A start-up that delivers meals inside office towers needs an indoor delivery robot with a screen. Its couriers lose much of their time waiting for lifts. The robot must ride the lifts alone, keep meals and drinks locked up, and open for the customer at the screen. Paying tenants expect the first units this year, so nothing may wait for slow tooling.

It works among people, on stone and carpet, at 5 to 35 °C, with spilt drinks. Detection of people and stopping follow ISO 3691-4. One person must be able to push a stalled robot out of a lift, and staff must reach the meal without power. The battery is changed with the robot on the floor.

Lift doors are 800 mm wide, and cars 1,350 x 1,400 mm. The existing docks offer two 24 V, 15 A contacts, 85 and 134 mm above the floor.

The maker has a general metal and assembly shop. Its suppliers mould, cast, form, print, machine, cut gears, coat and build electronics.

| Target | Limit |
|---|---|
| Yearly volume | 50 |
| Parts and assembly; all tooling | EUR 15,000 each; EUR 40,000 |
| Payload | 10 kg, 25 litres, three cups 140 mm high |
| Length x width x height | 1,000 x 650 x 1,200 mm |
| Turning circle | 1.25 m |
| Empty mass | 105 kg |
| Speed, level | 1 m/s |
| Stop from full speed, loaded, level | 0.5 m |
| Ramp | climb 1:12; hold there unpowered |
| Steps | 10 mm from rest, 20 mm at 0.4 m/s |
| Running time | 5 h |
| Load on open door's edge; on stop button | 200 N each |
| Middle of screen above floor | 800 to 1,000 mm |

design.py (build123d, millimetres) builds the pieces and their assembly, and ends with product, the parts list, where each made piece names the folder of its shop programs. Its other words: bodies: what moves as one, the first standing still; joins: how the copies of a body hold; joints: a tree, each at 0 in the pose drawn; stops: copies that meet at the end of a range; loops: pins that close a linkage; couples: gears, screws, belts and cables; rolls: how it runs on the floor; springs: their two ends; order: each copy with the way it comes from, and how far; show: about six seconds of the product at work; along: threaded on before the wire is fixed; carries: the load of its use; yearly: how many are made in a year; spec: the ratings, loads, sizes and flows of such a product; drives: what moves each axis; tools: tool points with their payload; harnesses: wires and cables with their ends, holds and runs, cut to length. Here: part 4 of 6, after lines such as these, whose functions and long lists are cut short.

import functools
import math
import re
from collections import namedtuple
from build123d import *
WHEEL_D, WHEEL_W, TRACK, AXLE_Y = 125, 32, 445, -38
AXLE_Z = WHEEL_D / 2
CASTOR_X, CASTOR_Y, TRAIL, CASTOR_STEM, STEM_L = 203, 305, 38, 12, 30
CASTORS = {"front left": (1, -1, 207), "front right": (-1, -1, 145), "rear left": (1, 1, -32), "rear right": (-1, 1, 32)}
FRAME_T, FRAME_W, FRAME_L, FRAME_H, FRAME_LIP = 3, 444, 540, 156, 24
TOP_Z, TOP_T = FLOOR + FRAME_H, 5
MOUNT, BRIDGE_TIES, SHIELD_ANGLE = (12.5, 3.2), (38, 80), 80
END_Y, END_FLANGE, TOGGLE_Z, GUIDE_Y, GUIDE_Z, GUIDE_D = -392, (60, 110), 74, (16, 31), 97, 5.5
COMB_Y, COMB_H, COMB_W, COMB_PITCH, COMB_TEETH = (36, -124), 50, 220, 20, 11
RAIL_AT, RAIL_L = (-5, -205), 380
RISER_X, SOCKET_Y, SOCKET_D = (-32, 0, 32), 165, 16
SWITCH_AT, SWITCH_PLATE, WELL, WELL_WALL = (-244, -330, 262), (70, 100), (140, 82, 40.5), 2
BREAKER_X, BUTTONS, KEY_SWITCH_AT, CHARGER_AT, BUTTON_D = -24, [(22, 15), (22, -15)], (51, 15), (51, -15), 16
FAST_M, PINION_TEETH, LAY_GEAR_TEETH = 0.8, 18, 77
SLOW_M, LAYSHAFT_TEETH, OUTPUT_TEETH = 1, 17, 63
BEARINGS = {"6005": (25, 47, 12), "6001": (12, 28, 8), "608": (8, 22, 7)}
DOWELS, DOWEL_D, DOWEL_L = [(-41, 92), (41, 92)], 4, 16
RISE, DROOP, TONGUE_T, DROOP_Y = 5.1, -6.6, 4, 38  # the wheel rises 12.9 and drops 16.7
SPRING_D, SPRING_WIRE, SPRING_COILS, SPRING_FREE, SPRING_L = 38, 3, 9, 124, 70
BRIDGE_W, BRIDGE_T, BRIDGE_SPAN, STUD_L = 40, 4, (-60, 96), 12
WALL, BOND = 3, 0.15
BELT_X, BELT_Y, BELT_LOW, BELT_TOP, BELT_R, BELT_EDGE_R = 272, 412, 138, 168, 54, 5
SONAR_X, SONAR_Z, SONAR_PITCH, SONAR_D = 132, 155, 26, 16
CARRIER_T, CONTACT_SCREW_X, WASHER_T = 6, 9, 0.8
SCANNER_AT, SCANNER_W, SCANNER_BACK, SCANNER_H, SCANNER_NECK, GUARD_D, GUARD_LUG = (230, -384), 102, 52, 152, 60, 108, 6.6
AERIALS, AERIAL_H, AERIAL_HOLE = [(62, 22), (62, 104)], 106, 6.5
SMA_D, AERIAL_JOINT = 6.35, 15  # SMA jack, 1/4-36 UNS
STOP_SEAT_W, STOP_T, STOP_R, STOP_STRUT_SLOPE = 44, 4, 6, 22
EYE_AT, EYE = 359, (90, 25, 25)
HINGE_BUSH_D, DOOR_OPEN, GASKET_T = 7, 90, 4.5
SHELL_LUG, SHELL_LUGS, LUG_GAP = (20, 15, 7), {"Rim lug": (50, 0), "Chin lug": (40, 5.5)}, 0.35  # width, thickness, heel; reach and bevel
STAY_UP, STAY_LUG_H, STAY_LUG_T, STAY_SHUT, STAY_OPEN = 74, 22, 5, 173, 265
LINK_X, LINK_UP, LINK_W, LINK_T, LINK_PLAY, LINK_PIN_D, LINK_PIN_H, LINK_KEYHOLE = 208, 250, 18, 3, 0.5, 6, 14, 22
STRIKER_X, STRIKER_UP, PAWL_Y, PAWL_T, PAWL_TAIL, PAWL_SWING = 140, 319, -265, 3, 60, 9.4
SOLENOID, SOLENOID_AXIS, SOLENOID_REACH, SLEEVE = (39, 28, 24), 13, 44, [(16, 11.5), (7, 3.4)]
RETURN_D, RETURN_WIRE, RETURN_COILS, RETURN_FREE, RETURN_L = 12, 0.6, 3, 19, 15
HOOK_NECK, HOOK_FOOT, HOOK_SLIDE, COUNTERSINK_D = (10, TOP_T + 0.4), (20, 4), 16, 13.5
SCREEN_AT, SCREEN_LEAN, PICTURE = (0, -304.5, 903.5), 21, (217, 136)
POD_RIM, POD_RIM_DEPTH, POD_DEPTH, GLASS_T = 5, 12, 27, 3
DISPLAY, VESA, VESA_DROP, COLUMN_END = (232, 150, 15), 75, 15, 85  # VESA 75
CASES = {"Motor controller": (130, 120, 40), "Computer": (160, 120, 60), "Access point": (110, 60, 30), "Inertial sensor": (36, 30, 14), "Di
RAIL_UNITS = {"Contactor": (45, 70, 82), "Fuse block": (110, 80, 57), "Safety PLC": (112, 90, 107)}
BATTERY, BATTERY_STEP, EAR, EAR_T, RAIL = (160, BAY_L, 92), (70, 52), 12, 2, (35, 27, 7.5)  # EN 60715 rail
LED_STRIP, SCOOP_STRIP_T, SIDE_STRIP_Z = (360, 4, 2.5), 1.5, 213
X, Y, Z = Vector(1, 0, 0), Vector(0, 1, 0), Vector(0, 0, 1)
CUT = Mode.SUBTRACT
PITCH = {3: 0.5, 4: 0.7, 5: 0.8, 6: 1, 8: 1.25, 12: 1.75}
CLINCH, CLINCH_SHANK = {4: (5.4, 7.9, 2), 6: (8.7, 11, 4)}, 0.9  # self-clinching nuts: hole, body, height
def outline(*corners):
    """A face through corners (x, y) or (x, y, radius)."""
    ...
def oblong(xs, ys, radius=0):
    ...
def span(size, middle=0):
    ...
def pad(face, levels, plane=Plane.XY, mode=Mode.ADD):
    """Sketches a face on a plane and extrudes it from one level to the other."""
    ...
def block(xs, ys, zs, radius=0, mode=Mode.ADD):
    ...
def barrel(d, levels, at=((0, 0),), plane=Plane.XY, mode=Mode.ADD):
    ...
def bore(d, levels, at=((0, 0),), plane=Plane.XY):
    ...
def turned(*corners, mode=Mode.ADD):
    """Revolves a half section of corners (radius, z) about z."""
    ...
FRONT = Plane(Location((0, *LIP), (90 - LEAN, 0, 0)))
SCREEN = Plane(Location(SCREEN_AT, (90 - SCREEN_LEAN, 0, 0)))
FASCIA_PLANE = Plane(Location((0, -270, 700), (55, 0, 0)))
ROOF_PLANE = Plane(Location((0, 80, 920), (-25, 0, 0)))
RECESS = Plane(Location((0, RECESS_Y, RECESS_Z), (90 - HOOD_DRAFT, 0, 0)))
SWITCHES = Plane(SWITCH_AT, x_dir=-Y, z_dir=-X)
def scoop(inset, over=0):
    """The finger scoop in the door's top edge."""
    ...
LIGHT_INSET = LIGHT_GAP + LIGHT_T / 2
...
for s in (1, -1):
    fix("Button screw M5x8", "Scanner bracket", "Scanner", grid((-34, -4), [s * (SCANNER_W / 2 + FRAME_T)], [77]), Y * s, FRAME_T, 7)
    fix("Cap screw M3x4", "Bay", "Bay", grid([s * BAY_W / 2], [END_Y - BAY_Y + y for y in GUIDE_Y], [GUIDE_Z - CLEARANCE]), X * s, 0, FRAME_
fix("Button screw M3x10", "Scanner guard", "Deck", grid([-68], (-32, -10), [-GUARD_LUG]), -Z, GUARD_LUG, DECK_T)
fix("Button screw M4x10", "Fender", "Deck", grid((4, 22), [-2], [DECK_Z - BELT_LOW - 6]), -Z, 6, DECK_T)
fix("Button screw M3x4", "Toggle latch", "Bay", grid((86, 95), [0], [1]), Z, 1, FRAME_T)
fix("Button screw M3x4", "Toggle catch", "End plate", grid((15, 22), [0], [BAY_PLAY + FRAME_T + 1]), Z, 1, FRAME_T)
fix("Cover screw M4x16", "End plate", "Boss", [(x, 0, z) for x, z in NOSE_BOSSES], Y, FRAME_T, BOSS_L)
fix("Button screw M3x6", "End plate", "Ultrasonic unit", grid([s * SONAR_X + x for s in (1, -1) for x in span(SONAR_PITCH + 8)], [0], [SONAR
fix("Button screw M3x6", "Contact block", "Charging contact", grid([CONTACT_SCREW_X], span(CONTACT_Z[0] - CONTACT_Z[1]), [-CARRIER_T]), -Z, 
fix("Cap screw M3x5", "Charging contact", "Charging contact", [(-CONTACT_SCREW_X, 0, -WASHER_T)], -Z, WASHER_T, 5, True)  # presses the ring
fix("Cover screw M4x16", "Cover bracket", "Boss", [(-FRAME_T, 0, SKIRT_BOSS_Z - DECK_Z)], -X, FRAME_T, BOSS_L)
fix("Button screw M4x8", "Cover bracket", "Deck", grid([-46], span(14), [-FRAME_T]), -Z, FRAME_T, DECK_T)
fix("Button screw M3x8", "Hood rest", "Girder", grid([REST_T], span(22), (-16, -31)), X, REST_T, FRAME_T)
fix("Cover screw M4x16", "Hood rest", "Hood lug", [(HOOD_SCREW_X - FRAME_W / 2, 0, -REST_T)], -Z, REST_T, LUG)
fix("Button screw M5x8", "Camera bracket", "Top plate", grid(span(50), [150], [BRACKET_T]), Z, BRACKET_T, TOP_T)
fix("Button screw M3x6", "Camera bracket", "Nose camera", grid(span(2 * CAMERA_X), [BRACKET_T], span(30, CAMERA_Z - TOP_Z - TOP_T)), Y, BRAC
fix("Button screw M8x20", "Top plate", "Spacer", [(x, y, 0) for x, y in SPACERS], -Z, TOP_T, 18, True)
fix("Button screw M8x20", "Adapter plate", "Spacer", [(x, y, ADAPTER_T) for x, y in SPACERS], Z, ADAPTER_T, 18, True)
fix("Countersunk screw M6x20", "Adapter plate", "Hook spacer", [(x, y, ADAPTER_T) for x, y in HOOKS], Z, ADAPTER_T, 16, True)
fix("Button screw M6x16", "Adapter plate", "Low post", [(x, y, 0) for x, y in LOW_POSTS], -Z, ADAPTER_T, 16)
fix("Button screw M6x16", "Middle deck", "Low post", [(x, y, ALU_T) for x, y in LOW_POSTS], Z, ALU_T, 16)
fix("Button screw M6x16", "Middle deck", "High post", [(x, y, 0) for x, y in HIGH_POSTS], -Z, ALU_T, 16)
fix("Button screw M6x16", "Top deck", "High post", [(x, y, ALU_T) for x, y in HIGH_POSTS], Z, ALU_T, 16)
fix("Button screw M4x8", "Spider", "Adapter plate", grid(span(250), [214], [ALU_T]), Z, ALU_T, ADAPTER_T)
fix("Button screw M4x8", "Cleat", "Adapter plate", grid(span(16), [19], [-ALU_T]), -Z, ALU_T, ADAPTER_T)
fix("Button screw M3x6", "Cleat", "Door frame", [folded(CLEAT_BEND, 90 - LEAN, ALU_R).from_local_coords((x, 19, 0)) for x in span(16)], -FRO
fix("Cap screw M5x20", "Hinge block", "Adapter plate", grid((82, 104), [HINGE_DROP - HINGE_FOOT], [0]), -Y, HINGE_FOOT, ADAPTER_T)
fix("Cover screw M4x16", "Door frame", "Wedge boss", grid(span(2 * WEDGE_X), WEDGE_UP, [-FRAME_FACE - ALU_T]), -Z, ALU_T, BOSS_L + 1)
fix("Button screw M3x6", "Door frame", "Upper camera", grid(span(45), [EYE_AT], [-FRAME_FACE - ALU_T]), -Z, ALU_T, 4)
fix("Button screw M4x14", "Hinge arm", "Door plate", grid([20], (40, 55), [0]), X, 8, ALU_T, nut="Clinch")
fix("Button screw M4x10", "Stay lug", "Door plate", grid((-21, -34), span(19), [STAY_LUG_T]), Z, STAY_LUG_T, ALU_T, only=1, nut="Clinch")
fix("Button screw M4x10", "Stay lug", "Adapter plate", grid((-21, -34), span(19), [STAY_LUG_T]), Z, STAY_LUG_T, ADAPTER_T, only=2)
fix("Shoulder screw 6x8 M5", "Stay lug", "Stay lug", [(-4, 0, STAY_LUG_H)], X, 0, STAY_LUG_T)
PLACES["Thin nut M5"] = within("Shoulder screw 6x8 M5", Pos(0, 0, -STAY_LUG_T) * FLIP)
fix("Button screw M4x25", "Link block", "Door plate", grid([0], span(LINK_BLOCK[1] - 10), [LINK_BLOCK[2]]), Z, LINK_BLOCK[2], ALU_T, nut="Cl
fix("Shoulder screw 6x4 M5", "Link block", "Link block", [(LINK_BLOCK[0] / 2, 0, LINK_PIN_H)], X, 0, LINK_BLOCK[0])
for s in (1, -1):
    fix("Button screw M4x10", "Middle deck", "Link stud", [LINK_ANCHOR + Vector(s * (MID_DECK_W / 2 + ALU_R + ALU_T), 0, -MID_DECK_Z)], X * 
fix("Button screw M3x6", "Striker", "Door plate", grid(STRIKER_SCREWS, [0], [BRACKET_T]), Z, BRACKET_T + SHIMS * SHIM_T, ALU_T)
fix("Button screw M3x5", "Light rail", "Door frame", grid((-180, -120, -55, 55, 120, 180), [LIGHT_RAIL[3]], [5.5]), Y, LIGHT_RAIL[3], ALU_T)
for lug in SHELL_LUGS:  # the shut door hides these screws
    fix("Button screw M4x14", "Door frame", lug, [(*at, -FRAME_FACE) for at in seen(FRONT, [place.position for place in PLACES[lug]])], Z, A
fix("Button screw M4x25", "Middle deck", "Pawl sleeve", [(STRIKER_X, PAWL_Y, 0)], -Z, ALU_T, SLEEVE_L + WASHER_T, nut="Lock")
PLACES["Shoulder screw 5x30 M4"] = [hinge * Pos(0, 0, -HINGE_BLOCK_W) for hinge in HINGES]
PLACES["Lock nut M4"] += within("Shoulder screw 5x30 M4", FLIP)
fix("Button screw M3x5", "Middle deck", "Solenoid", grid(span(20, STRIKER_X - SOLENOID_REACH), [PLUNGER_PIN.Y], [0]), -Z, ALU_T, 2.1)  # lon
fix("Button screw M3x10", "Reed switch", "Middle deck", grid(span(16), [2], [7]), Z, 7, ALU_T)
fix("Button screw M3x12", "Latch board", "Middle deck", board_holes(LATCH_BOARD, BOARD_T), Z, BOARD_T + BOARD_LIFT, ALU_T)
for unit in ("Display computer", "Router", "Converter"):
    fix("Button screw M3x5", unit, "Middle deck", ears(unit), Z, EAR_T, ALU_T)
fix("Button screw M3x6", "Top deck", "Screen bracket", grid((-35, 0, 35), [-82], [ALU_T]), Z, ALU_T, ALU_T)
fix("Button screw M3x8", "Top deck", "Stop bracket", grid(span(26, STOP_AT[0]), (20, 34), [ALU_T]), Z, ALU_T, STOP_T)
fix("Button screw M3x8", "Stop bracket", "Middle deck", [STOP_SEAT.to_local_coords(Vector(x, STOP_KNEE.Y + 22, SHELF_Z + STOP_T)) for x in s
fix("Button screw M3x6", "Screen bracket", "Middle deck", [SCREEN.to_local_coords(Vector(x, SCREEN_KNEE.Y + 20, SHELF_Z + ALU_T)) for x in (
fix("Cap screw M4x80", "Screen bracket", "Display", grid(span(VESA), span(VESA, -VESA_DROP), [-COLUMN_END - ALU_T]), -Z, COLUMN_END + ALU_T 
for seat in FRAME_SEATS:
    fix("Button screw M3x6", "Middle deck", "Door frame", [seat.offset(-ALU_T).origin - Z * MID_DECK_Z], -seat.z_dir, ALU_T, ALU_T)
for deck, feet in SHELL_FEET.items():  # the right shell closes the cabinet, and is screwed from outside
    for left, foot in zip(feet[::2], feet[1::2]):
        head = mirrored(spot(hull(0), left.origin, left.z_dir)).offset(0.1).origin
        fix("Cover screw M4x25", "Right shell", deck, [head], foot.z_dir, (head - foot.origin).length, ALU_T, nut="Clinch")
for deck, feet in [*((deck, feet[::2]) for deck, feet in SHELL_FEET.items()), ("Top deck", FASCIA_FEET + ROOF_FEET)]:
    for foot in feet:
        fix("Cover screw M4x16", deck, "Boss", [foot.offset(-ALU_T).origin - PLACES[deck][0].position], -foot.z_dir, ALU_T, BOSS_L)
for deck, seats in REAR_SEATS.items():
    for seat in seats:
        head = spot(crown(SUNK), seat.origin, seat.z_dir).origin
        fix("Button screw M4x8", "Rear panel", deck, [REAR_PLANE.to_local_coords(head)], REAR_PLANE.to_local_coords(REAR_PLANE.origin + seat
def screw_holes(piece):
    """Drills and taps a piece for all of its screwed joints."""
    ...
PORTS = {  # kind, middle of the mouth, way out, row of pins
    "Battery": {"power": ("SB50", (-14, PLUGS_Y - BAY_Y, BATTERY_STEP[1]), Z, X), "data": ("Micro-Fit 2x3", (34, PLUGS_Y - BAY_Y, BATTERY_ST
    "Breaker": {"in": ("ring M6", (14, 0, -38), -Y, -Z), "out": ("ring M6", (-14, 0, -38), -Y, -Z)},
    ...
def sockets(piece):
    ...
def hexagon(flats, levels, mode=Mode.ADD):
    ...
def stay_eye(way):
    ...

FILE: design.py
def make_stay_tube():
    with BuildPart() as tube:
        stay_eye(1)
        barrel(15, (16, 146), plane=Plane.YZ)
        bore(6.1, (24, 146), plane=Plane.YZ)
        bore(12.1, (24, 130), plane=Plane.YZ)
    return tube.part


def make_stay_rod():
    piston = 130 - STAY_OPEN
    with BuildPart() as rod:
        stay_eye(-1)
        barrel(6, (piston, -16), plane=Plane.YZ)
        barrel(12, (piston - 6, piston), plane=Plane.YZ)
    return rod.part


def make_solenoid():
    length, width, height = SOLENOID
    with BuildPart() as solenoid:
        block(span(length), span(width), (-SOLENOID_AXIS, height - SOLENOID_AXIS), 1.5)
        bore(10.1, (-10, length / 2), plane=Plane.YZ)
        bore(12.2, (-10, 2), plane=Plane.YZ)
        screw_holes("Solenoid")
    return solenoid.part


def make_solenoid_plunger():
    clip = SOLENOID[0] / 2 - SOLENOID_REACH + RETURN_L
    with BuildPart() as plunger:
        barrel(10, (-SOLENOID_REACH, 4), plane=Plane.YZ)
        barrel(12, (-SOLENOID_REACH, 2 - SOLENOID_REACH), plane=Plane.YZ)
        bore(12, (clip, clip + 1.05), plane=Plane.YZ)
        barrel(8, (clip, clip + 1.05), plane=Plane.YZ)
        block((clip + 2.5, 4), span(14), span(PAWL_T + 0.6), mode=CUT)
        barrel(3, span(9))
    return plunger.part


def make_plunger_clip():
    with BuildPart() as clip:
        barrel(16, (0, 1))
        bore(8, (0, 1))
        pad(outline((0, -3.3), (3, -3.3), (9, -5), (9, 5), (3, 3.3), (0, 3.3)), (0, 1), mode=CUT)
    return clip.part


# ---------------------------------------------------------------- bought electrics


def make_case(name):
    width, depth, height = CASES[name]
    with BuildPart() as case:
        block(span(width), span(depth), (0, height), 3)
        block(span(width + 2 * EAR), span(depth - 10), (0, EAR_T), 2)
        if height >= 40:
            with Locations((0, 0, height)), GridLocations(10, 0, width // 10 - 2, 1):
                Box(6, depth, 10, mode=CUT)  # cooling fins
        sockets(name)
        screw_holes(name)
    return case.part


def make_rail():
    lips, back, high = RAIL
    side = [(back / 2, 0), (back / 2, high - 1), (lips / 2, high - 1), (lips / 2, high), (back / 2 - 1, high), (back / 2 - 1, 1)]
    with BuildPart() as rail:
        pad(outline(*side, *[(-y, z) for y, z in side[::-1]]), span(RAIL_L), Plane.YZ)
        screw_holes("Rail")
    return rail.part


def make_rail_unit(name):
    (width, depth, height), (lips, back, high) = RAIL_UNITS[name], RAIL
    with BuildPart() as unit:
        block(span(width), span(depth), (4, height), 1.5)
        block(span(width), span(lips + 0.1), (high - 1, high), mode=CUT)
        block(span(width), span(back + 1), (0, high), mode=CUT)
        with Locations((0, 0, height)), GridLocations(22.5, 0, max(width // 22 - 1, 1), 1):
            Box(1, depth / 2, 3, mode=CUT)  # seams between the modules
        sockets(name)
    return unit.part


def make_battery():
    width, length, height = BATTERY
    with BuildPart() as battery:
        block(span(width), span(length), (0, height), 3)
        block(span(width), (-length / 2, BATTERY_STEP[0] - length / 2), (BATTERY_STEP[1], height), mode=CUT)
        pad(oblong(span(90), (3, 30), 8) - oblong(span(80), (8, 25), 3), (length / 2, length / 2 + 3), Plane.XZ)  # folding handle
        sockets("Battery")
        screw_holes("Battery")
    return battery.part


def make_breaker():
    studs = [(x, 0) for x in span(28)]
    with BuildPart() as breaker:
        block(span(56), span(56), (-34, 0), 8)
        barrel(22, (0, 14))
        barrel(13, (-38, -34), studs)
        barrel(6, (-48, -38), studs)
        screw_holes("Breaker")
    return breaker.part


def make_breaker_knob():
    with BuildPart() as knob:
        turned((0, 14), (23, 14, 2), (22, 38, 6), (0, 38))
        with Locations((0, 0, 26)), PolarLocations(26, 8):
            Cylinder(6, 24, mode=CUT)
    return knob.part


def make_push_button():
    with BuildPart() as button:
        turned((0, -24), (BUTTON_D / 2, -24), (BUTTON_D / 2, 0), (9.5, 0), (9, 2), (6, 2), (6, 3.5, 0.5), (0, 3.5))
        sockets("Push button")
    return button.part


def make_brake_switch():
    with BuildPart() as switch:
        turned((0, -30), (BUTTON_D / 2, -30), (BUTTON_D / 2, 0), (9.5, 0), (9, 3), (6, 3), (6, 4, 0.5), (0, 4))
        block(span(2), span(8), (-12, 4), mode=CUT)
        sockets("Brake switch")
    return switch.part


def make_scanner():
    half = SCANNER_W / 2
    with BuildPart() as scanner:
        pad(outline((-SCANNER_BACK, -half, 4), (half, -half, half), (half, half, half), (-SCANNER_BACK, half, 4)), (SCANNER_NECK, SCANNER_H))
        chamfer(scanner.edges().group_by(Axis.Z)[-1], 3)
        sockets("Scanner")
        screw_holes("Scanner")
    return scanner.part


def make_scanner_head():
    with BuildPart() as head:
        turned((0, 0), (47, 0, 2), (47, 22, 3), (36, 54), (40, 55), (40, SCANNER_NECK), (0, SCANNER_NECK))
    return head.part


def make_nose_camera():
    with BuildPart() as camera:
        block(span(42), span(42), (0, 23), 6)
        bore(10, (22, 23), [(x, 0) for x in span(18)])
        sockets("Nose camera")
        screw_holes("Nose camera")
    return camera.part


def make_upper_camera():
    width, height, depth = EYE
    with BuildPart() as camera:
        block(span(width), span(height), (0, depth), height / 2)
        block(span(width - 4), span(height - 4), (depth - 0.6, depth), height / 2 - 2, CUT)  # the front glass lies inside the case's rim
        for x, d in ((-32, 9), (-11, 14), (18, 9), (33, 7)):
            bore(d, (depth - 1.5, depth), [(x, 0)])
        sockets("Upper camera")
        screw_holes("Upper camera")
    return camera.part


def make_ultrasonic_unit():
    eyes, face = [(x, 0) for x in span(SONAR_PITCH)], BELT_Y + END_Y - FRAME_T + 0.5
    with BuildPart() as unit:
        block(span(46), span(18), (0, 5), 2)
        block(span(13), span(7.5), (-4, 0))
        barrel(SONAR_D, (5, face), eyes)
        bore(SONAR_D - 5, (face - 4, face), eyes)
        sockets("Ultrasonic unit")
        screw_holes("Ultrasonic unit")
    return unit.part


def make_led_strip():
    with BuildPart() as strip:
        block(span(LED_STRIP[0]), span(LED_STRIP[1]), (0, LED_STRIP[2]))
    return strip.part


def make_scoop_strip():
    with BuildPart() as strip:
        pad(scoop(LIGHT_INSET - LED_STRIP[1] / 2, -2.5), (0, SCOOP_STRIP_T))
        pad(scoop(LIGHT_INSET + LED_STRIP[1] / 2), (0, SCOOP_STRIP_T), mode=CUT)
    return strip.part


def make_speaker():
    with BuildPart() as speaker:
        block(span(52), span(52), (0, 2), 5)
        turned((0, 2), (23, 2), (16, 12), (16, 24), (0, 24))
        turned((0, 0), (20, 0), (6, 8), (0, 8), mode=CUT)
        screw_holes("Speaker")
    return speaker.part


def make_panel_socket(name, depth):
    with BuildPart() as socket:
        barrel(SOCKET_D, (-depth, 0))
        hexagon(20, (0, 4))
        barrel(18, (4, 14))
        sockets(name)  # a mouth is drawn to the size of the plug's coupling nut
    return socket.part


def make_panel_nut(flats, d, panel, height):
    with BuildPart() as nut:
        hexagon(flats, (-panel - height, -panel))
        bore(d, (-panel - height, -panel))
    return nut.part


def make_tie_mount():
    side, height = MOUNT
    with BuildPart() as mount:
        block(span(side), span(side), (0, 1), 1)
        block(span(7), span(5), (1, height))
        block(span(4), span(side), (1, height - 0.9), mode=CUT)
    return mount.part


def make_reed_switch():
    with BuildPart() as switch:
        block(span(28), span(14), (0, 7), 1)
        screw_holes("Reed switch")
    return switch.part


def make_display():
    with BuildPart() as display:
        block(span(DISPLAY[0]), span(DISPLAY[1]), (-DISPLAY[2], -GLASS_T), 5)
        sockets("Display")
        screw_holes("Display")
    return display.part


def make_display_panel():
    with BuildPart() as panel:
        block(span(PICTURE[0]), span(PICTURE[1]), (-GLASS_T, 0), 1.5)
    return panel.part


def make_aerial_jack():
    """Goes through the roof from inside, with its lead."""
    seat = -WALL - 0.06
    with BuildPart() as jack:
        barrel(SMA_D, (seat, 8))
        hexagon(9, (seat - 2.5, seat))
        barrel(4.5, (-11, seat))
    return jack.part


def make_aerial_base():
    with BuildPart() as base:
        turned((SMA_D / 2, 3), (5, 3, 0.5), (5, 9, 1), (3, AERIAL_JOINT - 2), (0, AERIAL_JOINT - 2), (0, 8), (SMA_D / 2, 8))
        with Locations((0, 0, AERIAL_JOINT)):
            Sphere(4.5)
    return base.part


def make_aerial():
    with BuildPart() as rod:
        turned((0, 1), (5, 1), (4.5, 30), (3.5, AERIAL_H - AERIAL_JOINT, 3), (0, AERIAL_H - AERIAL_JOINT))
        Sphere(4.5, mode=CUT)
    return rod.part


def make_stop_button_body():
    with BuildPart() as body:
        turned((0, -13), (11, -13), (11, 0), (14.75, 0), (14.75, 11, 1.2), (0, 11))
    return body.part


def make_stop_button_head():
    with BuildPart() as head:
        turned((0, 11), (9, 11), (9, 20), (20, 20, 1.5), (20, 39, 9.5), (0, 39))
    return head.part


def make_stop_button_contacts():
    with BuildPart() as contacts:
        block(span(29.5), span(29.5), (-19, -13), 2)
        block(span(38), span(20), (-47, -19), 1)
    return contacts.part


# ---------------------------------------------------------------- parts list

STEEL, SHEET_ALU, BAR_ALU, STAINLESS, GEAR_STEEL = "mild steel S235", "aluminium 5052-H32", "aluminium 6061-T6", "stainless steel 304", "alloy steel 42CrMo4"
BELT_GREY, LIT_GREEN, GLOSS_BLACK = "#55646b", "#19e65a plastic", "#0a0c0f plastic"
MADE = {  # material and finish
    (STEEL, "black paint"): ["Deck", "Girder", "Bulkhead", "Castor pad", "Bay", "Top plate", "End plate", "Scanner bracket", "Spring bridge", "Drive arm", "Stop tongue", "Cover bracket", "Hood rest", "Camera bracket", "Breaker bracket", "Cable comb", "Controller shield", "Board shield", "Stay lug", "Battery plate", "Ballast"],
    (SHEET_ALU, "aluminium"): ["Adapter plate", "Spider", "Middle deck", "Top deck", "Cleat", "Screen bracket", "Stop bracket"],
    (SHEET_ALU, "black paint"): ["Door frame", "Door plate"],
    (BAR_ALU, "aluminium"): ["Gearbox housing", "Gearbox cover", "Pivot block", "Wheel hub", "Spacer", "Hook spacer", "Hinge arm", "Hinge block", "Link block"],
    ("aluminium 6063-T6", "aluminium"): ["Low post", "High post", "Strip angle", "Light rail"],
    (STAINLESS, "stainless steel"): ["Spill tray", "Cup shelf", "Pawl", "Check link", "Striker shim"],
    (GEAR_STEEL, "steel"): ["Output shaft", "Layshaft", "Output gear", "Lay gear", "Motor pinion"],
    ("spring steel", "steel"): ["Drive spring", "Return spring"],
    ("copper", "nickel"): ["Charging contact"],
    ("brass C360", "brass"): ["Pawl sleeve", "Link stud"],
    ("brass C260", "brass"): ["Striker"],
    ("rubber", "black rubber"): ["Tread"],
    ("foam", "black foam"): ["Gasket"],
    ("ABS", "#757b7c plastic"): ["Hood"],
    ("ABS", f"{BELT_GREY} plastic"): ["Nose", "Tail", "Side cover"],
    ("ABS", "white plastic"): ["Left shell", "Right shell", "Liner", "Boss", "Hollow boss", "Wedge boss", "Hood lug", *SHELL_LUGS],
    ("ABS", GLOSS_BLACK): ["Fascia", "Upper panel", "Roof", "Rear panel"],
    ("PC", "#0d2230 plastic"): ["Door skin"],
    ("acrylic", LIT_GREEN): ["Diffuser", "Light line", "Grip light"],
    ("acrylic", GLOSS_BLACK): ["Screen glass"],
    ("acrylic", f"{BELT_GREY} plastic"): ["Camera mask"],
    ("PA12", f"{BELT_GREY} paint"): ["Fender", "Camera bezel"],
    ("PA12", "black plastic"): ["Scanner guard", "Contact block", "Screen back", "Door grip", "Switch well"],
    ("PA12", "white plastic"): ["Screen rim"],
    ("FR4", "green plastic"): ["Light board", "Latch board"],
}
UNITS = {  # as sold: its pieces with finish, material and grams
    "DC motor 24 V 200 W 2750 rpm with cross-drilled shaft, thermistor, 1 N m spring brake and an encoder with two separate outputs, 5 V and 24 V": {"Motor stator": ("black paint", "steel", 1900), "Motor rotor": ("steel", "steel", 950), "Brake body": ("zinc steel", "steel", 380), "Brake disc": ("dark grey paint", "steel", 30), "Encoder": ("black plastic", "ABS", 25), "Encoder magnet": ("dark grey paint", "steel", 10)},
    "swivel castor 125 x 32, ball bearings, M12 x 30 stem, 100 kg": {"Castor stem": ("zinc steel", "steel", 170), "Castor fork": ("#aebbc2 plastic", "PA6", 190), "Castor wheel": ("#aebbc2 plastic", "PP", 200), "Castor tyre": ("#7f8e96 rubber", "TPU", 110)},
    "lithium-ion battery pack 24 V 40 Ah with BMS protection, thermistor, CAN and an on/off input that switches its output, in a stepped steel case with SB50 and Micro-Fit sockets": {"Battery": ("dark grey paint", "steel", 8000)},
    "main switch and circuit breaker 48 V 30 A": {"Breaker": ("black plastic", "PA6", 160), "Breaker knob": ("red plastic", "PA6", 25)},
    "push button 16 mm, momentary, 24 V 1 A, with plug-in terminals": {"Push button": ("stainless steel", STAINLESS, 15)},
    "key switch 16 mm, two positions, key free only when off, 1 NO + 1 NC 24 V 1 A, with plug-in terminals": {"Brake switch": ("nickel", "brass", 30)},
    "M12 power panel socket, T-coded, 63 V 12 A, with leads, M16 thread": {"Charger socket": ("nickel", "brass", 30)},
    "panel nut M16 x 1": {"Switch nut": ("nickel", "brass", 3)},
    "DC contactor 24 V 40 A with mirror contact and rail clip": {"Contactor": ("grey plastic", "PA6", 300)},
    "electronic fuse block 32 V with rail clip, reset by switching off: 25 A drives, 16 A and 12 A charge inputs with blocking diodes, 3 x 3 A and 5 x 2 A loads": {"Fuse block": ("light grey plastic", "PA6", 280)},
    "safety PLC 24 V 6 W with two-axis speed monitor and rail clip": {"Safety PLC": ("yellow plastic", "PC", 620)},
    "safety laser scanner 270 degrees 24 V 4 W with Ethernet data output": {"Scanner": ("yellow paint", "aluminium", 1000), "Scanner head": (GLOSS_BLACK, "PC", 200)},
    "two-channel DC motor controller 24 V, 2 x 20 A peak, with I2t limit, a 15 A fuse and a thermistor input for each motor, separate logic supply, run input, precharge and braking resistor": {"Motor controller": ("aluminium", "aluminium", 450)},
    "fanless computer 24 V 30 W with three Ethernet ports and CAN, starts when powered": {"Computer": ("dark grey paint", "aluminium", 1300)},
    "wireless access point and switch 24 V 5 W": {"Access point": ("white plastic", "ABS", 180)},
    "inertial sensor USB 5 V 0.3 W": {"Inertial sensor": ("orange plastic", "ABS", 20)},
    "fanless display computer 12 V 20 W": {"Display computer": ("dark grey paint", "aluminium", 650)},
    "mobile router 12 V 5 W": {"Router": ("dark grey paint", "aluminium", 240)},
    "DC converter 24 V to 12 V 60 W": {"Converter": ("aluminium", "aluminium", 160)},
    "10.1 inch touch display USB-C 5 V 7 W, VESA 75": {"Display": ("black paint", "aluminium", 420), "Display panel": ("#b79ae8 plastic", "glass", 200)},
    "depth camera 42 x 42 USB 5 V 2 W": {"Nose camera": ("#1c2830 paint", "aluminium", 60)},
    "depth camera 90 x 25 USB 5 V 2 W": {"Upper camera": ("#1c3a4a paint", "aluminium", 75)},
    "ultrasonic range sensor 5 V 0.1 W": {"Ultrasonic unit": ("aluminium", "aluminium", 15)},
    "addressable RGB LED strip 4 mm, 24 V 3 W, constant current over the range of the battery, self-adhesive, with leads": {"LED strip": (LIT_GREEN, "PC", 6)},
    "addressable RGB LED strip 4 x 1.5 mm, sideways bendable, 24 V 2 W, self-adhesive, with leads": {"Scoop strip": (LIT_GREEN, "PC", 4)},
    "loudspeaker 8 ohm 2 W": {"Speaker": ("black paint", "steel", 60)},
    "M12 bulkhead feed-through 4 A, pluggable on both sides, M16 thread": {"Deck socket": ("nickel", "brass", 35)},
    "panel nut M16 x 1.5": {"Deck socket nut": ("nickel", "brass", 5)},
    "swivel whip aerial with SMA plug": {"Aerial base": ("black paint", "brass", 5), "Aerial": ("black plastic", "ABS", 9)},
    "SMA bulkhead jack, rear mounting, 11 mm thread, on an RG316 lead with SMA plug": {"Aerial jack": ("brass", "brass", 5)},
    "panel nut 1/4-36": {"Aerial nut": ("brass", "brass", 0.6)},
    "emergency stop button 22 mm, two NC contacts 24 V 3 A": {"Stop button body": ("yellow plastic", "PA6", 15), "Stop button head": ("red plastic", "PA6", 20), "Stop button contacts": ("black plastic", "PA6", 30)},
    "ring nut M22 x 1": {"Stop button nut": ("black plastic", "PA6", 2)},
    "pull solenoid 24 V, 24 W short-duty winding, frame 39 x 28 x 24, 10 N at stroke 10": {"Solenoid": ("zinc steel", "steel", 120), "Solenoid plunger": ("steel", "steel", 25)},
    "reed switch 24 V 0.5 A with leads": {"Reed switch": ("white plastic", "ABS", 5)},
    "gas spring with eyes 6/15, stroke 100, length 265, damped, 25 N": {"Stay tube": ("black paint", "steel", 70), "Stay rod": ("chrome", "steel", 35)},
    "self-adhesive cable tie mount 12.5 x 12.5": {"Tie mount": ("white plastic", "PA6", 0.3)},
    "toggle latch with catch plate": {"Toggle latch": ("stainless steel", STAINLESS, 35)},
    "catch plate for toggle latch": {"Toggle catch": ("stainless steel", STAINLESS, 4)},
    "top-hat rail EN 60715 35 x 7.5": {"Rail": ("zinc steel", "steel", 130)},
    "shaft seal DIN 3760 25 x 40 x 7": {"Lip seal": ("black rubber", "rubber NBR", 8)},
    "parallel key DIN 6885 6 x 6 x 14": {"Gear key": ("steel", "steel C45", 4)},
    "parallel key DIN 6885 6 x 6 x 20": {"Hub key": ("steel", "steel C45", 5)},
    "large washer ISO 7093 M8": {"Wheel washer": ("zinc steel", "steel", 6)},
    "flanged polymer bush 10 x 12 x 7": {"Pivot bush": ("dark grey plastic", "PA6", 1)},
    "flanged polymer bush 5 x 7 x 5": {"Hinge bush": ("dark grey plastic", "PA6", 0.5)},
    "conical rubber buffer 30 x 30 M6, cut to 28.5 high": {"Bump cone M6": ("black rubber", "rubber NR", 25)},
    "rubber buffer 20 x 6 M6": {"Droop buffer M6": ("black rubber", "rubber NR", 8)},
    "nylon spacer 3.2 x 6 x 7": {"Board spacer": ("white plastic", "PA6", 0.2)},
    "shoulder screw ISO 7379 10 x 70 M8": {"Pivot bolt": ("blackened steel", "steel", 58)},
    "shoulder screw 5 x 30 M4": {"Shoulder screw 5x30 M4": ("blackened steel", "steel", 7)},
    "spring pin ISO 8752 2.5 x 12": {"Spring pin": ("blackened steel", "spring steel", 0.3)},
    "serrated lock washer M8, 13 x 0.8": {"Lock washer": ("blackened steel", "spring steel", 0.5)},
    "nylon cable bush 6 x 8": {"Cable bush": ("black plastic", "PA6", 0.2)},
    "self-adhesive rubber edge grommet for 4 mm sheet": {"Deck edging": ("black rubber", "rubber EPDM", 5)},
    "rubber edge grommet for 3 mm sheet": {"Shelf edging": ("black rubber", "rubber EPDM", 4)},
    "silicone edge grommet 72 x 75 for 1 mm sheet, food grade": {"Cup trim": ("black rubber", "silicone", 3)},
    "shoulder screw ISO 7379 6 x 8 M5": {"Shoulder screw 6x8 M5": ("blackened steel", "steel", 6)},
    "shoulder screw 6 x 4 M5": {"Shoulder screw 6x4 M5": ("blackened steel", "steel", 5)},
    **{f"button head screw M4 x {length} with captive washer 12 x 1": {f"Cover screw M4x{length}": ("zinc steel", "steel", 3)} for length in (16, 25)},
}

STANDARD = {
    **{f"Lock nut M{d}": f"ISO10511 M{d}" for d in (4, 6, 8, 12)},
    **{f"Clinch nut M{d}": f"CLINCH M{d}" for d in CLINCH},
    "Thin nut M5": "ISO4035 M5", "Pawl washer": "ISO7089 M4", "Dowel": f"ISO2338 {DOWEL_D}x{DOWEL_L}", "Tray foot": "FOOT 10x3", "Door buffer": "FOOT 10x3", "Door magnet": "MAGNET 20x5", "Plunger clip": "DIN6799 8",
    **{f"Bearing {size} {race}": f"BEARING {size}" for size in BEARINGS for race in ("inner", "outer")},
    **{name: name.replace(kind, standard) for kind, standard in (("Cap screw", "ISO4762"), ("Button screw", "ISO7380"), ("Countersunk screw", "ISO10642"), ("Set screw", "ISO4026"), ("Hexagon screw", "ISO4017")) for name in PLACES if name.startswith(kind)},
}
OWN_THREADS = {  # male, diameter, pitch, from, to along z
    "Bump cone M6": (True, 6, 1, 0, -STUD_L), "Droop buffer M6": (True, 6, 1, 0, -STUD_L), "Castor stem": (True, CASTOR_STEM, 1.75, 0, STEM_L), "Pivot bolt": (True, 8, 1.25, 0, -13),
    "Shoulder screw 5x30 M4": (True, 4, 0.7, 0, -8), "Shoulder screw 6x8 M5": (True, 5, 0.8, 0, -9.5), "Shoulder screw 6x4 M5": (True, 5, 0.8, 0, -9.5),
    "Cover screw M4x16": (True, 4, 0.7, 0, -15), "Cover screw M4x25": (True, 4, 0.7, 0, -24),
    "Push button": (True, BUTTON_D, 1, 0, -14), "Brake switch": (True, BUTTON_D, 1, 0, -14), "Switch nut": (False, BUTTON_D, 1, -WELL_WALL - FRAME_T, -WELL_WALL - FRAME_T - 3),
    "Deck socket": (True, SOCKET_D, 1.5, 0, -24), "Charger socket": (True, SOCKET_D, 1.5, 0, -14), "Deck socket nut": (False, SOCKET_D, 1.5, -TOP_T, -TOP_T - 4),
    "Aerial jack": (True, SMA_D, 0.7, -WALL, 8), "Aerial nut": (False, SMA_D, 0.7, 0, 2), "Aerial base": (False, SMA_D, 0.7, 3, 8),
    "Stop button body": (True, 22, 1, 0, -13), "Stop button nut": (False, 22, 1, -STOP_T, -STOP_T - 6),
}


def threads(name):
    found = [{"male": False, "d": hole.d, "pitch": PITCH[hole.d], "from": xyz(hole.at), "to": xyz(hole.at + hole.along * hole.depth)} for hole in HOLES.get(name, []) if hole.tapped]
    if name in OWN_THREADS:
        male, d, pitch, start, end = OWN_THREADS[name]
        found.append({"male": male, "d": d, "pitch": pitch, "from": [0, 0, start], "to": [0, 0, end]})
    return {"threads": found} if found else {}


def xyz(vector):
    return [round(value, 4) for value in Vector(vector)]


def every(*names):
    return [f"{name}-{k + 1}" for name in names for k in range(len(PLACES[name]))]


def share(k, *names, of=2):
    """The copies that belong to the k-th of several like sub-assemblies."""
    return [copy for name in names for copy in every(name)[(k - 1) * len(PLACES[name]) // of : k * len(PLACES[name]) // of]]


def place_of(copy):
    name, number = copy.rsplit("-", 1)
    return PLACES[name][int(number) - 1]


def with_screws(body):
    return body + [screw.copy for screw in SCREWED if screw.held in body] + [nut for nut, on in NUTS if on in body]


# ---------------------------------------------------------------- what moves

DRIVES = {"left": (1, X), "right": (2, -X)}
BODIES = {"frame": ["Deck-1"]}
JOINTS, STOPS, COUPLES, SPRINGS = [], [], [], []


def hinge(name, on, moves, at, axis, **more):
    BODIES[name] = with_screws(moves)
    JOINTS.append({"name": name, "type": "hinge", "on": on, "moves": name, "at": xyz(at), "axis": xyz(axis)} | more)


for side, (k, out) in DRIVES.items():
    arm, axle, foot = f"{side} arm", out * TRACK / 2 + Vector(0, AXLE_Y, AXLE_Z), place_of(f"Drive spring-{k}").position
    case = share(k, "Drive arm", "Pivot bush", "Gearbox housing", "Gearbox cover", "Dowel", "Bearing 6005 outer", "Bearing 6001 outer", "Lip seal", "Motor stator", "Brake body", "Encoder", "Stop tongue")
    hinge(arm, "frame", case + every("Bearing 608 outer")[k - 1 :: 2], place_of(f"Drive arm-{k}").position, X, range=[DROOP, RISE])
    hinge(f"{side} wheel", arm, share(k, "Output shaft", "Output gear", "Gear key", "Hub key", "Bearing 6005 inner", "Bearing 6001 inner", "Wheel hub", "Tread", "Wheel washer", "Lock washer"), axle, X)
    hinge(f"{side} layshaft", arm, share(k, "Layshaft", "Lay gear") + every("Bearing 608 inner")[k - 1 :: 2], place_of(f"Lay gear-{k}").position, X)
    hinge(f"{side} rotor", arm, share(k, "Motor rotor", "Motor pinion", "Spring pin", "Brake disc", "Encoder magnet"), place_of(f"Motor rotor-{k}").position, X)
    COUPLES += [
        {"follows": f"{side} layshaft", "drive": f"{side} wheel", "ratio": -OUTPUT_TEETH / LAYSHAFT_TEETH, "between": share(k, "Layshaft", "Output gear")},
        {"follows": f"{side} rotor", "drive": f"{side} layshaft", "ratio": -LAY_GEAR_TEETH / PINION_TEETH, "between": share(k, "Motor pinion", "Lay gear")},
    ]
    STOPS += [{"joint": arm, "at": RISE, "between": every("Bump cone M6")[k - 1 :: 2]}, {"joint": arm, "at": DROOP, "between": [f"Stop tongue-{k}", f"Droop buffer M6-{3 - k}"]}]
    SPRINGS.append({"copy": f"Drive spring-{k}", "from": ["frame", xyz(foot + Z * SPRING_L)], "to": [arm, xyz(foot)]})
for k, corner in enumerate(CASTORS, 1):
    wheel = Plane(place_of(f"Castor wheel-{k}"))
    hinge(f"{corner} swivel", "frame", [f"Castor fork-{k}"], place_of(f"Castor stem-{k}").position - Z * 15, Z)
    hinge(f"{corner} castor", f"{corner} swivel", [f"Castor wheel-{k}", f"Castor tyre-{k}"], wheel.origin, wheel.z_dir)
hinge("door", "frame", every("Door plate", "Door skin", "Door grip", "Grip light", "Hinge arm", "Hinge bush", "Link block", "Striker", "Striker shim", "Door magnet") + ["Stay lug-1", "Thin nut M5-1"], HINGE_AT, X, range=[0, DOOR_OPEN], after={"pawl": PAWL_SWING})
hinge("pawl", "frame", ["Pawl-1"], PAWL_AT, Z, range=[0, PAWL_SWING])
hinge("stay tube", "frame", ["Stay tube-1"], STAY_ANCHOR, X, range=[-6, 0])
hinge("stay rod", "stay tube", ["Stay rod-1"], STAY.from_local_coords((138, 0)), STAY.x_dir, type="slide", range=[0, STAY_OPEN - STAY_SHUT])
hinge("plunger", "frame", every("Solenoid plunger", "Plunger clip"), RETURN_AT, -X, type="slide", range=[0, 10])
STOPS.append({"joint": "pawl", "at": PAWL_SWING, "between": ["Solenoid plunger-1", "Solenoid-1"]})
STOPS.append({"joint": "door", "at": 0, "between": ["Door plate-1", "Door buffer-1"]})
SPRINGS.append({"copy": "Return spring-1", "from": ["frame", xyz(RETURN_AT)], "to": ["plunger", xyz(RETURN_AT + X * RETURN_L)]})
LOOPS = [
    {"between": ["stay rod", "door"], "at": xyz(STAY_PIN), "axis": xyz(X)},
    {"between": ["pawl", "plunger"], "at": xyz(PLUNGER_PIN), "axis": xyz(Z), "type": "slot", "along": xyz(Y)},
]
for side, (k, out) in DRIVES.items():
    hinge(f"{side} link", "door", [f"Check link-{k}"], LINK_PIN + out * LINK_X, X, range=[-70, 0])
    LOOPS.append({"between": [f"{side} link", "frame"], "at": xyz(LINK_ANCHOR + out * LINK_X), "axis": xyz(X), "type": "slot", "along": xyz(LINK.x_dir)})
    STOPS.append({"joint": "door", "at": DOOR_OPEN, "between": share(k, "Check link", "Link stud")})


# ---------------------------------------------------------------- joins

BOSSES_OF = {cover: [f"Boss-{PLACES['Boss'].index(place) + 1}" for place in places] for cover, places in BOSSES.items()}
LUGS_OF = {"Left shell-1": every(*SHELL_LUGS)[::2], "Right shell-1": every(*SHELL_LUGS)[1::2]}
ENDS = {"Nose-1": (1, -Y), "Tail-1": (2, Y)}


def joined(how, base, others):
    return [[copy, base, how] for copy in others]


JOINS = [
    *joined("weld", "Deck-1", every("Girder", "Bulkhead", "Castor pad", "Bay")),
    *[join for girder in every("Girder") for join in joined("weld", girder, every("Bulkhead"))],
    *[join for copy, girder, bulkhead in zip(every("Castor pad"), (1, 2, 2, 1), (1, 1, 2, 2)) for join in joined("weld", copy, [f"Girder-{girder}", f"Bulkhead-{bulkhead}"])],
    *joined("weld", "Spill tray-1", ["Cup shelf-1"]),
    *[[nut, on, "press"] for nut, on in NUTS if nut.startswith("Clinch")],  # the sheet flows into a groove and knurl of the shank
    *joined("clamp", "Rail-1", every(*RAIL_UNITS)),
    *[join for cover, bosses in BOSSES_OF.items() for join in joined("glue", cover, bosses)],
    *joined("glue", "Right shell-1", every("Hollow boss")),
    *joined("glue", "Adapter plate-1", ["Liner-1"]),
    *joined("glue", "Hood-1", every("Hood lug", "Camera bezel")),
    *joined("glue", "Camera bezel-1", ["Camera mask-1"]),
    *joined("glue", "Nose-1", ["Contact block-1"]),
    *joined("glue", "Door frame-1", every("Gasket", "Scoop strip", "Cable bush", "Door buffer") + ["LED strip-5"]),
    *joined("glue", "Light rail-1", ["Light line-1"]),
    *[join for shell, lugs in LUGS_OF.items() for join in joined("glue", shell, lugs)],
    *joined("glue", "Deck-1", ["Deck edging-1"]),
    *joined("glue", "Door plate-1", every("Door skin", "Door grip", "Grip light", "Door magnet")),
    *joined("glue", "Fascia-1", every("Upper panel", "Wedge boss")),
    *joined("glue", "Screen rim-1", every("Screen glass", "Screen back")),
    *joined("glue", "Screen glass-1", ["Display-1"]),
    *joined("glue", "Spill tray-1", every("Tray foot")),
    *[[copy, on, "glue"] for copy, (on, _) in zip(every("Tie mount"), MOUNTS.values())],
    *joined("rests", "Liner-1", every("Tray foot")),
]
for cover, (k, _) in ENDS.items():
    JOINS += [*joined("glue", f"Diffuser-{k}", [cover, f"Strip angle-{k}"]), *joined("glue", f"Strip angle-{k}", [f"LED strip-{k}"]), *joined("glue", f"Girder-{k}", [f"LED strip-{k + 2}"])]
for k, _ in DRIVES.values():
    JOINS += [
        *joined("press", f"Gearbox housing-{k}", share(k, "Lip seal", "Dowel")),
        *joined("press", f"Output shaft-{k}", share(k, "Output gear", "Bearing 6005 inner", "Bearing 6001 inner")),
        *joined("press", f"Layshaft-{k}", [f"Lay gear-{k}"] + every("Bearing 608 inner")[k - 1 :: 2]),
        *joined("press", f"Spring pin-{k}", share(k, "Motor rotor", "Motor pinion")),  # 2.85 across when free, drawn as fitted
        *joined("press", f"Drive arm-{k}", share(k, "Pivot bush")),
        *joined("press", f"Hinge arm-{k}", [f"Hinge bush-{k}"]),
        *joined("overmould", f"Wheel hub-{k}", [f"Tread-{k}"]),
    ]


# ---------------------------------------------------------------- order of assembly


def put(what, *moves, **more):
    """A step; its moves lead from the copies' place outward."""
    step = {"put": [what] if isinstance(what, str) else what} | more
    if len(moves) > 1:
        return step | {"path": [xyz(move) for move in moves]}
    return step | {"from": xyz(moves[0].normalized()), "travel": round(moves[0].length)} if moves else step


def built(name, steps, *moves, **more):
    return [{"group": name, "steps": steps}, put("@" + name, *moves, **more)]


def screw_in(held, into="", *moves, **more):
    """The screws of a piece or copy, a step for each way that they face."""
    ways = {}
    for screw in SCREWED:
        if screw.held.startswith(held) and screw.into.startswith(into):
            ways.setdefault(tuple(xyz(screw.way)), []).append(screw)
    return [put([screw.copy for screw in screws], Vector(way) * (max(screw.length for screw in screws) + 12), *moves, **more) for way, screws in ways.items()]


def nuts_on(carrier, *moves):
    return [put(nut, Plane(place_of(nut)).z_dir * (4 if nut.startswith("Clinch") else 15), *moves) for nut, on in NUTS if on == carrier]


def clinched(copy, *moves):
    """A sheet piece that comes with its nuts pressed in."""
    return built(copy.lower().replace("-", " "), [put(copy), *nuts_on(copy)], *moves)


def bond_bosses(cover):
    return [put(boss, Plane(place_of(boss)).z_dir * -40) for boss in BOSSES_OF[cover]]


def bond_lugs(shell):
    return [put(lug, Plane(place_of(lug)).x_dir * -40) for lug in LUGS_OF[shell]]


def stick_mounts(*carriers, then=()):
    return [put(copy, Plane(place).z_dir * 8, *then) for copy, (on, place) in zip(every("Tie mount"), MOUNTS.values()) if on in carriers]


def bearing(size, number):
    return [f"Bearing {size} {race}-{number}" for race in ("inner", "outer")]


def drive_steps(side, k, out):
    return [
        *built(f"{side} drive", [
            put(f"Gearbox housing-{k}"),
            *built(f"{side} train", [  # the bearings are pressed on by their inner rings; both shafts slide into the housing in mesh
                put(f"Output shaft-{k}"),
                put(f"Gear key-{k}", Z * 20),
                put(f"Output gear-{k}", -out * 50),
                put(bearing(6005, k), out * 60),
                put(bearing(6001, k), -out * 20),
                *built(f"{side} lay", [put(f"Layshaft-{k}"), put(f"Lay gear-{k}", -out * 30), put(bearing(608, k), -out * 20), put(bearing(608, k + 2), out * 20)], Z * 60),
            ], -out * 100),
            put(share(k, "Dowel"), -out * 30),
            *built(f"{side} motor", [
                put(share(k, "Motor stator", "Motor rotor", "Brake body", "Brake disc", "Encoder", "Encoder magnet")),
                put(f"Motor pinion-{k}", out * 30),
                put(f"Spring pin-{k}", Plane(place_of(f"Spring pin-{k}")).z_dir * 70),
                put(f"Gearbox cover-{k}", out * 40),
                *screw_in(f"Gearbox cover-{k}", "Motor"),
            ], -out * 50),
            *screw_in(f"Gearbox cover-{k}", "Gearbox"),
            put(f"Lip seal-{k}", out * 50),
            put(f"Hub key-{k}", Z * 140),
            *built(f"{side} wheel", [put(f"Wheel hub-{k}"), put(f"Tread-{k}", out * 40)], out * 40),
            put(f"Wheel washer-{k}", out * 20),
            put(f"Lock washer-{k}", out * 20),
            *screw_in(f"Wheel washer-{k}"),
            *built(f"{side} fork", [put(f"Drive arm-{k}"), *[put(bush, Plane(place_of(bush)).z_dir * 10, -Y * 40) for bush in share(k, "Pivot bush")]], -Y * 40),
            *screw_in(f"Drive arm-{k}"),
        ], -Z * 200),
        put(f"Pivot bolt-{k}", out * 170),
        put(f"Lock nut M8-{k}", -out * 16, -Z * 120),
        *screw_in(f"Pivot block-{k}"),
        put(f"Stop tongue-{k}", Z * 150),
        *screw_in(f"Stop tongue-{k}"),
        put(f"Drive spring-{k}", Z * 150),
        *built(f"{side} bridge", [put(f"Spring bridge-{k}"), *screw_in(f"Spring bridge-{k}", "Spring"), *nuts_on(f"Spring bridge-{k}")], Z * 180),
        *screw_in(f"Spring bridge-{k}", "Deck"),
    ]


def end_steps(cover, k, out):
    contacts = built("contacts", [put("Contact block-1"), put(every("Charging contact"), out * 20), *screw_in("", "Charging contact")], -out * 30)
    scanner = Plane(place_of(f"Scanner-{k}"))
    return [
        *built(f"scanner {k}", [put(share(k, "Scanner", "Scanner head")), put(f"Scanner bracket-{k}", scanner.x_dir * -100), *screw_in(f"Scanner bracket-{k}", "Scanner")], Z * 200),
        *screw_in(f"Scanner bracket-{k}", "Deck"),
        *built(f"end {k}", [
            put(f"End plate-{k}"),
            *stick_mounts(f"End plate-{k}"),
            put(share(k, "Ultrasonic unit"), out * 20),
            *screw_in(f"End plate-{k}", "Ultrasonic"),
            *[step for catch in share(k, "Toggle catch") for step in (put(catch, Plane(place_of(catch)).z_dir * 100), *screw_in(catch))],
            *built(f"end cover {k}", [put(cover), *bond_bosses(cover), *stick_mounts(cover), *(contacts if cover == "Nose-1" else [])], out * 40),
            *screw_in(f"End plate-{k}", "Boss"),
            *built(f"light {k}", [put(f"Strip angle-{k}"), *stick_mounts(f"Strip angle-{k}"), put(f"LED strip-{k}", out * 20), put(f"Diffuser-{k}", Z * 20)], Z * 40),
        ], out * 150),
        *[step for latch in share(k, "Toggle latch") for step in (put(latch, Plane(place_of(latch)).z_dir * 8, -Z * 100), *screw_in(latch))],
    ]


def flank_steps(k, out):
    cover = f"Side cover-{k}"
    brackets = tuple(share(k, "Cover bracket"))
    return [
        put(f"LED strip-{k + 2}", out * 100),
        put(share(k, "Hood rest"), out * 100),
        *screw_in(tuple(share(k, "Hood rest")), "Girder"),
        *built(f"flank {k}", [put(cover), *bond_bosses(cover), put(list(brackets), -out * 30), *screw_in(brackets, "Boss")], out * 120),
        *screw_in(brackets, "Deck"),
    ]


def switch_steps():
    out = SWITCHES.z_dir
    return built("main switch", [
        put("Breaker bracket-1"),
        put("Switch well-1", out * 60),
        put("Breaker-1", -out * 60),
        *screw_in("Switch well"),
        put(every("Breaker knob", "Push button", "Brake switch", "Charger socket"), out * 80),
        put(every("Switch nut") + every("Deck socket nut")[-1:], -out * 40),
    ], -Y * 20, UP)


def fitted(copy, *moves):
    return [put(copy, *moves), *screw_in(copy)]


UP, AHEAD = Z * 200, FRONT.z_dir
BASE_ORDER = [
    put("Deck-1"),
    *[step for copy, way in zip(every("Girder", "Bulkhead"), (UP, UP, -Y * 150, Y * 150)) for step in clinched(copy, way)],
    put(every("Castor pad"), UP),
    *clinched("Bay-1", -Z * 20),
    put("Bay-2", -Z * 20),
    *screw_in("Bay", "Bay"),
    *stick_mounts("Deck-1", then=[-Y * 50, UP]),
    *stick_mounts(*every("Bulkhead")),
    *stick_mounts("Girder-2", then=[X * 40, UP]),
    put(every("Pivot block"), -Z * 120),
    *screw_in("Deck"),
    *nuts_on("Deck-1"),
    put("Deck edging-1", UP),
    *fitted("Fender-1", (-X - Y) * 80),
    *fitted("Fender-2", (X + Y) * 80),
    put(every("Scanner guard"), -Z * 130),
    *screw_in("Scanner guard"),
    *[step for side, (k, out) in DRIVES.items() for step in drive_steps(side, k, out)],
    *built("pack", [put("Battery-1"), put("Battery plate-1", -Y * 20), *screw_in("Battery", "Battery")], -Y * 360),
    *screw_in("Battery plate", "Bay"),
    put("Ballast-1", Y * 200),
    *screw_in("Bay", "Ballast"),
    *built("switchgear", [put("Rail-1"), *[put(unit, X * RAIL_L) for unit in every(*RAIL_UNITS)], *stick_mounts(*every(*RAIL_UNITS))], Vector(5, 12, 10), UP),
    *screw_in("Rail"),
    *[step for copy in every("Computer", "Motor controller", "Inertial sensor", "Cable comb", "Speaker") for step in fitted(copy, UP)],
    put("Access point-1", -X * 40, UP),
    *screw_in("Access point", "", -X * 40),
    put(share(1, "Board spacer"), UP),
    *fitted("Light board-1", UP),
    *[step for cover, (k, out) in ENDS.items() for step in end_steps(cover, k, out)],
    *[put(share(k, "Castor stem", "Castor fork", "Castor wheel", "Castor tyre", of=4), -UP) for k in range(1, 5)],
    put(every("Lock nut M12"), UP),
    *switch_steps(),
    *screw_in("Breaker bracket"),
    *[step for k, out in DRIVES.values() for step in flank_steps(k, out)],
    *built("controller shield", [put("Controller shield-1"), *stick_mounts("Controller shield-1")], UP),
    *screw_in("Controller shield"),
    *fitted("Board shield-1", UP),
    *built("lid", [
        put("Top plate-1"),
        put(every("Spacer", "Deck socket"), UP),
        put(every("Deck socket nut")[:-1], -Z * 30),
        *screw_in("Top plate", "Spacer"),
        *built("eyes", [put("Camera bracket-1"), put(every("Nose camera"), -Y * 20), *screw_in("Camera bracket", "Nose camera")], UP),
        *screw_in("Camera bracket", "Top plate"),
    ], UP),
    *screw_in("Top plate", ("Girder", "Bulkhead")),
    *built("hood", [
        put("Hood-1"),
        put(every("Hood lug"), -Z * 100),
        *built("recess", [put("Camera bezel-1"), put("Camera mask-1", RECESS.z_dir * 50)], RECESS.z_dir * -10, -Z * 150),
    ], Z * 260),
    *[step for k, out in DRIVES.values() for step in screw_in(tuple(share(k, "Hood rest")), "Hood lug", -Z * 38, out * 50)],
]
DOOR_ORDER = [
    *built("doorway", [
        put("Door frame-1"),
        put(every("Cable bush"), AHEAD * -20),
        put(every("Gasket", "Upper camera", "Scoop strip", "Door buffer") + ["LED strip-5"], AHEAD * 40),
        *screw_in("Door frame", "Upper camera"),
        *built("light line", [put("Light rail-1"), put("Light line-1", FRONT.y_dir * -20)], AHEAD * 40),
        *screw_in("Light rail"),
    ], AHEAD * 200),
    *screw_in("Cleat", "Door frame"),
    *built("door", [
        put("Door plate-1"),
        *nuts_on("Door plate-1"),
        *[put(shim, AHEAD * -50) for shim in every("Striker shim")],
        put(every("Hinge arm", "Link block", "Striker") + ["Stay lug-1"], AHEAD * -50),
        *[put(f"Hinge bush-{k}", -out * 15, AHEAD * -80) for k, out in DRIVES.values()],
        *screw_in("", "Door plate"),
        *[put(copy, AHEAD * 40) for copy in every("Door magnet", "Door grip", "Grip light", "Door skin")],
    ], AHEAD * 200),
    *[step for k, out in DRIVES.values() for step in (put(f"Shoulder screw 5x30 M4-{k}", out * 250), put(f"Lock nut M4-{k + 1}", -out * 15, -Z * 8, -Y * 40))],
    put(every("Stay tube", "Stay rod"), -Z * 100),
    *screw_in("Stay lug", "Stay lug"),
    put(every("Thin nut M5"), -X * 15),
]
DOOR_CLEAR = dict.fromkeys(BODIES["door"], xyz(AHEAD * 700))
CABINET_ORDER = [
    put("Adapter plate-1"),
    put(every("Hook spacer"), -Z * 20),
    *screw_in("Adapter plate", "Hook spacer"),
    put(every("Low post", "Liner"), UP),
    *clinched("Spider-1", UP),
    *stick_mounts("Liner-1"),
    put(every("Cleat", "Hinge block") + ["Stay lug-2"], -Z * 20),
    *screw_in("Adapter plate", "Low post"),
    *screw_in("", "Adapter plate"),
    *DOOR_ORDER,
    *built("shelf", [
        put("Middle deck-1"),
        *nuts_on("Middle deck-1"),
        put(every("High post", "Pawl sleeve", "Shelf edging") + share(2, "Board spacer"), UP),
        put("Pawl-1", Z * 350),
        put("Pawl washer-1", Z * 350),
        *built("release", [put(every("Solenoid", "Solenoid plunger")), put("Return spring-1", X * 40), put("Plunger clip-1", Z * 20)], Y * 15, Z * 350),
        *screw_in("Middle deck", ("High post", "Solenoid", "Pawl sleeve")),
        *nuts_on("Pawl sleeve-1"),
        *[step for copy in every("Reed switch", "Latch board", "Display computer", "Router", "Converter") for step in fitted(copy, Z * 350)],
        *stick_mounts("Middle deck-1", "Converter-1"),
        put(every("Screen bracket", "Stop bracket"), Z * 350),
        *screw_in(("Screen bracket", "Stop bracket"), "Middle deck"),
        *stick_mounts("Screen bracket-1"),
    ], X * 7, Y * 60, UP),
    *screw_in("Middle deck", ("Low post", "Door frame")),
    *[put(f"Link stud-{k}", -Z * 40, out * 100) for k, out in DRIVES.values()],
    *screw_in("Middle deck", "Link stud"),
    *[put(f"Check link-{k}", LINK_ANCHOR - LINK.from_local_coords((LINK_KEYHOLE, 0)), -out * 6, -Z * 30, out * 100) for k, out in DRIVES.values()],
    *screw_in("Link block", "Link block"),
    *clinched("Top deck-1", UP),
    *screw_in("Top deck", ("High post", "Screen bracket", "Stop bracket")),
    *built("front", [put("Fascia-1"), put("Upper panel-1", FASCIA_PLANE.z_dir * 200), *bond_bosses("Fascia-1"), put(every("Wedge boss"), AHEAD * -40)], AHEAD * 400),
    *screw_in("", ("Wedge boss", *BOSSES_OF["Fascia-1"])),
    *built("screen", [put("Screen glass-1"), *[put(every(*names), SCREEN.z_dir * -40) for names in (["Display", "Display panel"], ["Screen rim"], ["Screen back"])]], SCREEN.z_dir * 200),
    *screw_in("Screen bracket", "Display"),
    *built("roof", [
        put("Roof-1"),
        *bond_bosses("Roof-1"),
        *[put(share(k, *names), Plane(place_of(f"Aerial base-{k}")).z_dir * way) for k in (1, 2) for names, way in ((["Aerial jack"], -30), (["Aerial nut"], 30), (["Aerial base", "Aerial"], 30))],
    ], ROOF_PLANE.z_dir * 200),
    *screw_in("", tuple(BOSSES_OF["Roof-1"]), -Z * 130),
    *[put(every(*names), STOP_SEAT.z_dir * way) for names, way in ((["Stop button body", "Stop button head"], 30), (["Stop button nut"], -30), (["Stop button contacts"], -30))],
    *built("left shell", [put("Left shell-1"), *bond_bosses("Left shell-1"), *bond_lugs("Left shell-1")], X * 300),
    *[step for deck, way in zip(SHELL_FEET, (-X * 60, -X * 140, (-X - Z) * 140)) for step in screw_in(deck, tuple(BOSSES_OF["Left shell-1"]), way)],  # driven from the open right side
    *built("right shell", [put("Right shell-1"), *[put(boss, Plane(place_of(boss)).z_dir * -40) for boss in every("Hollow boss")], *bond_lugs("Right shell-1")], -X * 300),
    *screw_in("Right shell"),
    *screw_in("Door frame", tuple(SHELL_LUGS), aside=DOOR_CLEAR),
]
ORDER = [
    *BASE_ORDER,
    *built("cabinet", CABINET_ORDER, -Y * HOOK_SLIDE, UP),
    *screw_in("Adapter plate", "Spacer", Z * 60),  # the driver passes through the middle deck
    *built("tray", [put("Spill tray-1"), put("Cup shelf-1", Z * 30), put(every("Cup trim"), Z * 20), put(every("Tray foot"), -Z * 10)], Z * 40, -Y * 550, aside=DOOR_CLEAR),
    *fitted("Rear panel-1", Y * 250),
]


# ---------------------------------------------------------------- wiring


def port(copy, name, shift=0, **more):
    """A socket or lead of a bought unit; shift picks one terminal of its row."""
    kind, at, out, row = PORTS[copy.rsplit("-", 1)[0]][name]
    mouth = Plane(place_of(copy) * Plane(Vector(at) + row * shift, x_dir=row, z_dir=out).location)
    return {"on": copy, "by": kind, "at": xyz(mouth.origin), "out": xyz(mouth.z_dir), "row": xyz(mouth.x_dir)} | more


def header(board, ref, **more):
    return {"board": f"{board} board-1", "ref": ref} | more


def tie(copy, at, along=Y):
    return {"tie": copy, "at": xyz(at), "along": xyz(along)}


def tooth(comb, x, d):
    """A tie round a bundle of diameter d and a tooth of the front or rear comb."""
    copy = f"Cable comb-{['rear', 'front'].index(comb) + 1}"
    return tie(copy, (place_of(copy) * Pos(0, -17, COMB_H + d / 2 + 0.2)).position + X * x)


def mount(name, d):
    copy = f"Tie mount-{list(MOUNTS).index(name) + 1}"
    seat = Plane(place_of(copy)).offset(MOUNT[1] + d / 2 + 0.2)
    return tie(copy, seat.origin, seat.x_dir)


def charge_ring(copy):
    return {"on": copy, "by": "ring M3", "at": xyz(place_of(copy).position - X * CONTACT_SCREW_X), "out": xyz(-X), "row": xyz(Y)}


def inline(kind, at, out, mate, k):
    """One of a pair of plugs that part when the nose or tail is off. The frame's lead has the slack to let it come 110 out."""
    return {"by": kind, "at": xyz(at), "out": xyz(out), "row": xyz(Y), "mates": mate, "after": f"@end {k}"}
